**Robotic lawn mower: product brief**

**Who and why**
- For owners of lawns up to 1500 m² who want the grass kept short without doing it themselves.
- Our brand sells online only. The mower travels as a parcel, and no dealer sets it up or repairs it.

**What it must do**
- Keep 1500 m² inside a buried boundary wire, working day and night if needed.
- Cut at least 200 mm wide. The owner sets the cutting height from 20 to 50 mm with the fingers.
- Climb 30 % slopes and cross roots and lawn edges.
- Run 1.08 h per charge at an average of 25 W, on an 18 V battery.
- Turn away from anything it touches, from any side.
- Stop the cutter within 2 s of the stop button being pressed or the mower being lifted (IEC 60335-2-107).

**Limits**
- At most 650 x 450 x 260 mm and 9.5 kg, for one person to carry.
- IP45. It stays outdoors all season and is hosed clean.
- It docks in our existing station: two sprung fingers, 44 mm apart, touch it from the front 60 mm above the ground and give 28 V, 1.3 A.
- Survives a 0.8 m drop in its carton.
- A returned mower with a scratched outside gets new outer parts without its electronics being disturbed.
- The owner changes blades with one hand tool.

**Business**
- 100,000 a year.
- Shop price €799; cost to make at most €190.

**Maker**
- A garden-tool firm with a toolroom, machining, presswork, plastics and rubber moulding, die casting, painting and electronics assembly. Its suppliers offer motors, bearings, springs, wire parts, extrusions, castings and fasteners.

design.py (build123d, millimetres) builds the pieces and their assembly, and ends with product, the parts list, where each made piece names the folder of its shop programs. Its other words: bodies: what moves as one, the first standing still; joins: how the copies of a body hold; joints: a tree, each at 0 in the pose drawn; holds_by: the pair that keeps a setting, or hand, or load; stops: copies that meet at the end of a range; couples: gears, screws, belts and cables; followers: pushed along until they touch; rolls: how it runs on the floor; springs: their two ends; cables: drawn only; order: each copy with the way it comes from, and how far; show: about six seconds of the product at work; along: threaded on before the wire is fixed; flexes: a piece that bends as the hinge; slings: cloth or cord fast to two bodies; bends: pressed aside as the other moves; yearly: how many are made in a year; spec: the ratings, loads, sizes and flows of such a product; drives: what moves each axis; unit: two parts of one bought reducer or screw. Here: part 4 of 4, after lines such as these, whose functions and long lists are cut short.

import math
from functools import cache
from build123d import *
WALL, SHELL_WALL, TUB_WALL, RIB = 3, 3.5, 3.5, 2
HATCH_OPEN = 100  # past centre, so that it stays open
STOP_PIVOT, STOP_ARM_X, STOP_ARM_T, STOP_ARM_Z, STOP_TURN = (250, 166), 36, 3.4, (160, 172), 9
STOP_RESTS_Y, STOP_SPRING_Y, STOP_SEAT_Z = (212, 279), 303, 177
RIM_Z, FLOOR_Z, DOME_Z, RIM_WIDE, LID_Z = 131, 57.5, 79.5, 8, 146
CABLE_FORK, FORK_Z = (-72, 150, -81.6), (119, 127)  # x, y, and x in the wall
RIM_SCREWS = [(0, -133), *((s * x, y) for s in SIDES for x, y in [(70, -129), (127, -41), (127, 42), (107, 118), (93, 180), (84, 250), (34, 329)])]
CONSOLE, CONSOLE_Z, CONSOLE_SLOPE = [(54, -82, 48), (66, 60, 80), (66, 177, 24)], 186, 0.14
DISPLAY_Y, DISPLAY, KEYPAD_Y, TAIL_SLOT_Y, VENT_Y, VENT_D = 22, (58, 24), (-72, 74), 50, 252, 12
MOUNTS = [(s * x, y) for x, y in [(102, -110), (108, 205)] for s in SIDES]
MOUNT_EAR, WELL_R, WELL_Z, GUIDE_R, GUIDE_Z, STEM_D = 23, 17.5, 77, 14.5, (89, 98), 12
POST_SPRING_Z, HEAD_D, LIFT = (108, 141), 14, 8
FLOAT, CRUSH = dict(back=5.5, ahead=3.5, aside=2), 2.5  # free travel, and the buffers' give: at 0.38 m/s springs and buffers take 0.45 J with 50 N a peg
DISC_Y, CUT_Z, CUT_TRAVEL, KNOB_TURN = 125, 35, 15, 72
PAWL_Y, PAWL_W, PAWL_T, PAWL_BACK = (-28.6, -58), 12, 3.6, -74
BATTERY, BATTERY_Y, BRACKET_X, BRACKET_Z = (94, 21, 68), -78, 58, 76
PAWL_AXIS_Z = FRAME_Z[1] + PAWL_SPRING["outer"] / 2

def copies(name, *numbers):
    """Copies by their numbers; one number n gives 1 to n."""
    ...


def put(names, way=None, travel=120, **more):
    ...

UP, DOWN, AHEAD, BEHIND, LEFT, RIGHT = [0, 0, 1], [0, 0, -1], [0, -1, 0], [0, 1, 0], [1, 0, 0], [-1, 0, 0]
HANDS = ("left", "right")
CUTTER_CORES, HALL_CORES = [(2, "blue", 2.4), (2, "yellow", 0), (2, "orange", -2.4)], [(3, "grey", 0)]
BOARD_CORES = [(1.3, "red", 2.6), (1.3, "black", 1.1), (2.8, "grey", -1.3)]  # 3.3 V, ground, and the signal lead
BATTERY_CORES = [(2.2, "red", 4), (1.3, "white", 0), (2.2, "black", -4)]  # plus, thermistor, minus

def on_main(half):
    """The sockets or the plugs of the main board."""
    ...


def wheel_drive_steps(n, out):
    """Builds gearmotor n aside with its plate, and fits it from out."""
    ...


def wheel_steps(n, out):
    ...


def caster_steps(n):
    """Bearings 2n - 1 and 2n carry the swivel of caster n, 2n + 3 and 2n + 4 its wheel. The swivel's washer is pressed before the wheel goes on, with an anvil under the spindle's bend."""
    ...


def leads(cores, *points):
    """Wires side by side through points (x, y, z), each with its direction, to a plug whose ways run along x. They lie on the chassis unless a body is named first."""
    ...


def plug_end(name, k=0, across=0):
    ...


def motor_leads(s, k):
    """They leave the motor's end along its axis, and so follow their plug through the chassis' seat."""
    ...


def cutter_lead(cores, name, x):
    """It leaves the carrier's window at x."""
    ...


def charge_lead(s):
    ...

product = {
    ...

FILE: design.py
    "drives": [
        *({"joint": f"{hand} wheel", "by": [f"Gearmotor-{n}", f"Gearmotor rotor-{n}"], "rated": 1.9, "peak": 4, "speed": 220} for n, hand in enumerate(HANDS, 1)),
        {"joint": "disc", "by": ["Cutter motor-1", "Cutter rotor-1"], "rated": 0.1, "peak": 0.14, "speed": 15000},  # the peak at the bridge's 2.5 A: it starts the disc in 1.5 s
    ],
    "rolls": {"along": AHEAD, "wheels": [[f"{hand} {kind}", f"{tread}-{n}"] for kind, tread in (("wheel", "Drive wheel"), ("caster wheel", "Caster tyre")) for n, hand in enumerate(HANDS, 1)]},
    "slings": [["Bellows-1", "chassis", "carrier"]],  # a bellows, clamped at both ends, that never comes taut
    "springs": [
        *({"copy": f"Lift spring-{n}", "from": ["posts", [*at, WELL_Z + WALL]], "to": ["chassis", [*at, GUIDE_Z[1]]]} for n, at in enumerate(MOUNTS, 1)),
        *({"copy": f"Post spring-{n}", "from": ["posts", [*at, POST_SPRING_Z[0]]], "to": ["shell", [*at, POST_SPRING_Z[1]]]} for n, at in enumerate(MOUNTS, 1)),
        {"copy": "Stop spring-1", "from": ["chassis", [0, STOP_SPRING_Y, LID_Z]], "to": ["stop button", [0, STOP_SPRING_Y, STOP_SEAT_Z]]},
        {"copy": "Pawl spring-1", "from": ["chassis", [0, DISC_Y + PAWL_BACK, PAWL_AXIS_Z]], "to": ["pawl", [0, DISC_Y + PAWL_Y[1], PAWL_AXIS_Z]]},
    ],
    # Rails: battery 18 V, 1.4 A mowing and 5.5 A peak, over a 7 A fuse; motor rail 18 V, switched by the stop chain; system rail 18 V, behind the main switch;
    #   logic 3.3 V, 0.3 A, from a step-down converter on the system rail; charge inlet 28 V, 1.3 A, from the two contacts over a switch and a diode on the main board.
    # Main switch: a transistor, turned on by the on/off key or by the station and held by the processor. Off, the pack gives 20 uA, and no motor can run.
    #   The converter starts at 15.3 V and stops at 13.5, so the 19 mA of a resistor round the charge switch go into a flat pack until it can run the processor.
    # Left and right gearmotor, 1.5 A peak each, and cutter motor, 2.5 A peak: one three-phase bridge each on the main board, three phase wires and a Hall lead.
    # Front and rear sensor board (two loop coils and two three-axis Hall sensors each, for collision and lift at all four corners): supply pair and signal lead.
    # Stop button: two Hall switches on the rear board, each high only while its magnet is near. Either drops the motor rail and clears a latch in hardware;
    #   the processor clears it on lift or tilt, and sets it only after the start key.
    # Blade brake: unless the latch is set, the cutter's bridge is off and three transistors short its windings: 9 A that die away in 0.35 s, and the disc's 29 J are gone in 1.6 s.
    # Display board (LCD, keypad's tail, radio, satellite receiver): supply pair and signal lead, with a loop to lift the lid by. Tilt sensor, frost sensor and buzzer sit on the main board.
    # The wheels have no brakes: their bridges short the windings, and 220 ohms from the system rail keep them awake to do so.
    "cables": [
        *motor_leads(1, 0),
        *motor_leads(-1, 1),
        *cutter_lead(CUTTER_CORES, "Cutter", -2),
        *cutter_lead(HALL_CORES, "Hall", 3.8),
        *leads(BOARD_CORES, (plug_end("Display", 1), DOWN), ([-6, 0, 152], [-0.3, 1, -0.1]), ([-10, 42, 122], DOWN), ([-8, 27, 104], AHEAD), ([-2, 12, 118], UP), ([0, -8, 131], AHEAD), (plug_end("Display"), AHEAD)),
        *leads(BOARD_CORES, (plug_end("Front", 1), BEHIND), ([-6, -74, 142], [-0.3, 0.8, 0.55]), ([-19, -40, 155], BEHIND), ([-19, -26, 143], DOWN), (plug_end("Front"), AHEAD)),
        *leads(BOARD_CORES, (plug_end("Rear", 1), AHEAD), ([-16, 181, 132], [-1, -0.1, -0.15]), ([-56, 176, 124], [-0.9, -0.4, -0.1]), ([*CABLE_FORK[:2], FORK_Z[0] + 2], AHEAD), ([-62, 50, 130], [0.35, -1, 0.1]), ([-38, 6, 142], [0.1, -1, 0]), ([-39, -26, 132], [0, -1, -0.15]), (plug_end("Rear"), AHEAD)),
        *leads(BATTERY_CORES, ([12, BATTERY_Y, FLOOR_Z + TUB_WALL + BATTERY[2]], UP), ([12, -48, 156], BEHIND), ([11, -18, 135], DOWN), ([4, -20, 108], [-0.3, -0.3, -1]), (plug_end("Battery"), AHEAD)),
        *charge_lead(1),
        *charge_lead(-1),
        *leads([(0.3, "grey", 0)], ([0, TAIL_SLOT_Y, CONSOLE_Z], DOWN), ([0, TAIL_SLOT_Y - 1, 176], DOWN), ([0, 38, 173], AHEAD)),
    ],
    "order": [
        put("Lower chassis-1"),
        *(put(copies(name, 2), way, 90) for name, way in (("Contact seal", DOWN), ("Charging contact", DOWN), ("Sealing washer", DOWN), ("Contact screw", DOWN), ("Ring terminal", UP), ("Wave washer", UP), ("Contact nut", UP))),
        put("Bellows-1", UP, 100),
        put("Clamp ring-1", UP, 70),
        put(copies("Ring screw", 4), UP, 70),
        put(copies("Guide rod", 2), UP, 60),
        # The adjuster is built on the bench: the detent wheel slides in against the pawl, and the cam's stub pins it from below
        {"group": "adjuster", "steps": [put("Height frame-1"), put("Pawl spring-1", UP, 20), put("Pawl-1", path=[[0, 16, 0], [0, 0, 20]]), put("Detent wheel-1", BEHIND, 80), put("Height cam-1", DOWN, 100), put("Cam washer-1", UP, 40), put("Cam screw-1", UP, 40)]},
        {"group": "cutter", "steps": [put("Motor carrier-1"), put("Motor seal-1", UP, 100), put(["Cutter motor-1", "Cutter rotor-1"], UP, 110), put(copies("Motor washer", 3), DOWN, 30), put(copies("Motor screw", 3), DOWN, 30), put("@adjuster", UP, 70), put("Follower pin-1", BEHIND, 25), put("Follower pin-2", AHEAD, 25)]},
        put("@cutter", UP, 140),
        put(copies("Frame screw", 4), UP, 110),
        *(put(names, DOWN, 40) for names in ("Cuff clamp-1", "Disc guard-1", copies("Guard washer", 3), copies("Guard screw", 3))),
        *wheel_drive_steps(1, LEFT),
        *wheel_drive_steps(2, RIGHT),
        {"group": "main board", "steps": [put("Main board-1"), put(on_main("socket"), BEHIND, 15)]},
        put("@main board", UP, 140),
        *({"group": f"sensors {n}", "steps": [put(f"{end} sensor board-1"), put(f"{end} socket-2", way, 15)]} for n, end, way in ((1, "Front", BEHIND), (2, "Rear", AHEAD))),
        put("@sensors 1", UP, 120),
        put("@sensors 2", UP, 120),
        put([plug for plug in on_main("plug") if plug != "Battery plug-1"], path=[[0, 9, 0]]),
        put("Front plug-2", path=[[0, 9, 0], [0, 0, 70]]),
        put("Rear plug-2", path=[[0, -9, 0], [0, 0, 70]]),
        *(put(names, UP, 140) for names in ("Battery-1", "Battery bracket-1", copies("Bracket screw", 2))),
        put("Battery plug-1", path=[[0, 9, 0]]),
        {"group": "display", "steps": [put("Display board-1"), put("Display socket-2", DOWN, 15), put("Display-1", UP, 15)]},
        {"group": "lid", "steps": [put("Upper chassis-1"), put(["Keypad-1", "Vent seal-1"], UP, 50), put("Vent-1", UP, 50), put("Vent nut-1", DOWN, 30), put("@display", DOWN, 70), put(copies("Board screw", 4), DOWN, 60), put("Display plug-2", DOWN, 50)]},
        put("Sealing cord-1", UP, 80),
        put("@lid", UP, 80),
        put(copies("Rim screw", len(RIM_SCREWS)), UP, 80),
        put("Knob seal-1", UP, 30),
        put("Height knob-1", UP, 30),
        *(put(copies(name, count), UP, 130) for name, count in (("Mount plunger", 4), ("Lift spring", 4), ("Mount guide", 4), ("Guide screw", 8), ("Post spring", 4), ("Mount head", 4), ("Buffer", 4))),
        *caster_steps(2),
        *caster_steps(1),
        *wheel_steps(1, LEFT),
        *wheel_steps(2, RIGHT),
        put("Stop spring-1", UP, 60),
        {"group": "stop", "steps": [put("Stop button-1"), put(copies("Stop magnet", 2), DOWN, 10)]},
        put("@stop", UP, 60),
        put("Stop pin-1", LEFT, 30),
        put("Stop pin-2", RIGHT, 30),
        {"group": "disc", "steps": [put("Blade disc-1"), *(put(copies(name, 3), way, 20) for name, way in (("Insert", UP), ("Blade", DOWN), ("Blade screw", DOWN)))]},
        *(put(names, DOWN, 60) for names in ("Disc hub-1", "Hub washer-1", "Hub screw-1", "@disc", copies("Disc screw", 3))),
        {"group": "body", "steps": [put("Body-1"), put(copies("Body magnet", 4), UP, 20), put("Skirt-1", DOWN, 130), put(copies("Skirt screw", 6), DOWN, 130), put("Bumper-1", DOWN, 90), put(copies("Bumper screw", 2), DOWN, 100)]},
        put("@body", UP, 200),
        *(put(copies(name, 4), UP, 70) for name in ("Peg washer", "Peg screw")),
        {"group": "hatch", "steps": [put("Rear panel-1"), put("Hatch-1", path=[[0, 0, -1], [0, -40, 0]]), put("Hinge pin-1", LEFT, 40), put("Hinge pin-2", RIGHT, 40), put("Catch magnet-2", DOWN, 20)]},
        {"group": "top", "steps": [put("Top cover-1"), put("Trim-1", UP, 50), put("Catch magnet-1", UP, 30), put("@hatch", UP, 50), put(copies("Panel screw", 2), DOWN, 40)]},
        put("@top", UP, 90),
    ],
    "show": [
        {"move": {"hatch": HATCH_OPEN}, "seconds": 0.8},
        {"move": {"knob": -48}, "seconds": 0.6},
        {"move": {"hatch": 0}, "seconds": 0.7},
        {"move": {"roll": 450, "disc": -2160}, "seconds": 2, "steady": True},
        {"move": {"collision": FLOAT["back"]}, "seconds": 0.3},
        {"move": {"collision": 0, "left swivel": 180, "right swivel": -180, "disc": -2880}, "seconds": 0.6},
        {"move": {"roll": 200, "disc": -3960}, "seconds": 1, "steady": True},
        {"move": {"stop": STOP_TURN}, "seconds": 0.3},
        {"move": {"stop": 0}, "seconds": 0.2},
    ],
    "spec": {"size": [390, 580, 230], "grams": 8300, "volts": 18, "watts": 25, "ip": 45, "run_hours": 1.08, "work": [{"drive": "knob", "by": "finger", "out": "cutting height", "travel": 2 * CUT_TRAVEL}]},
}
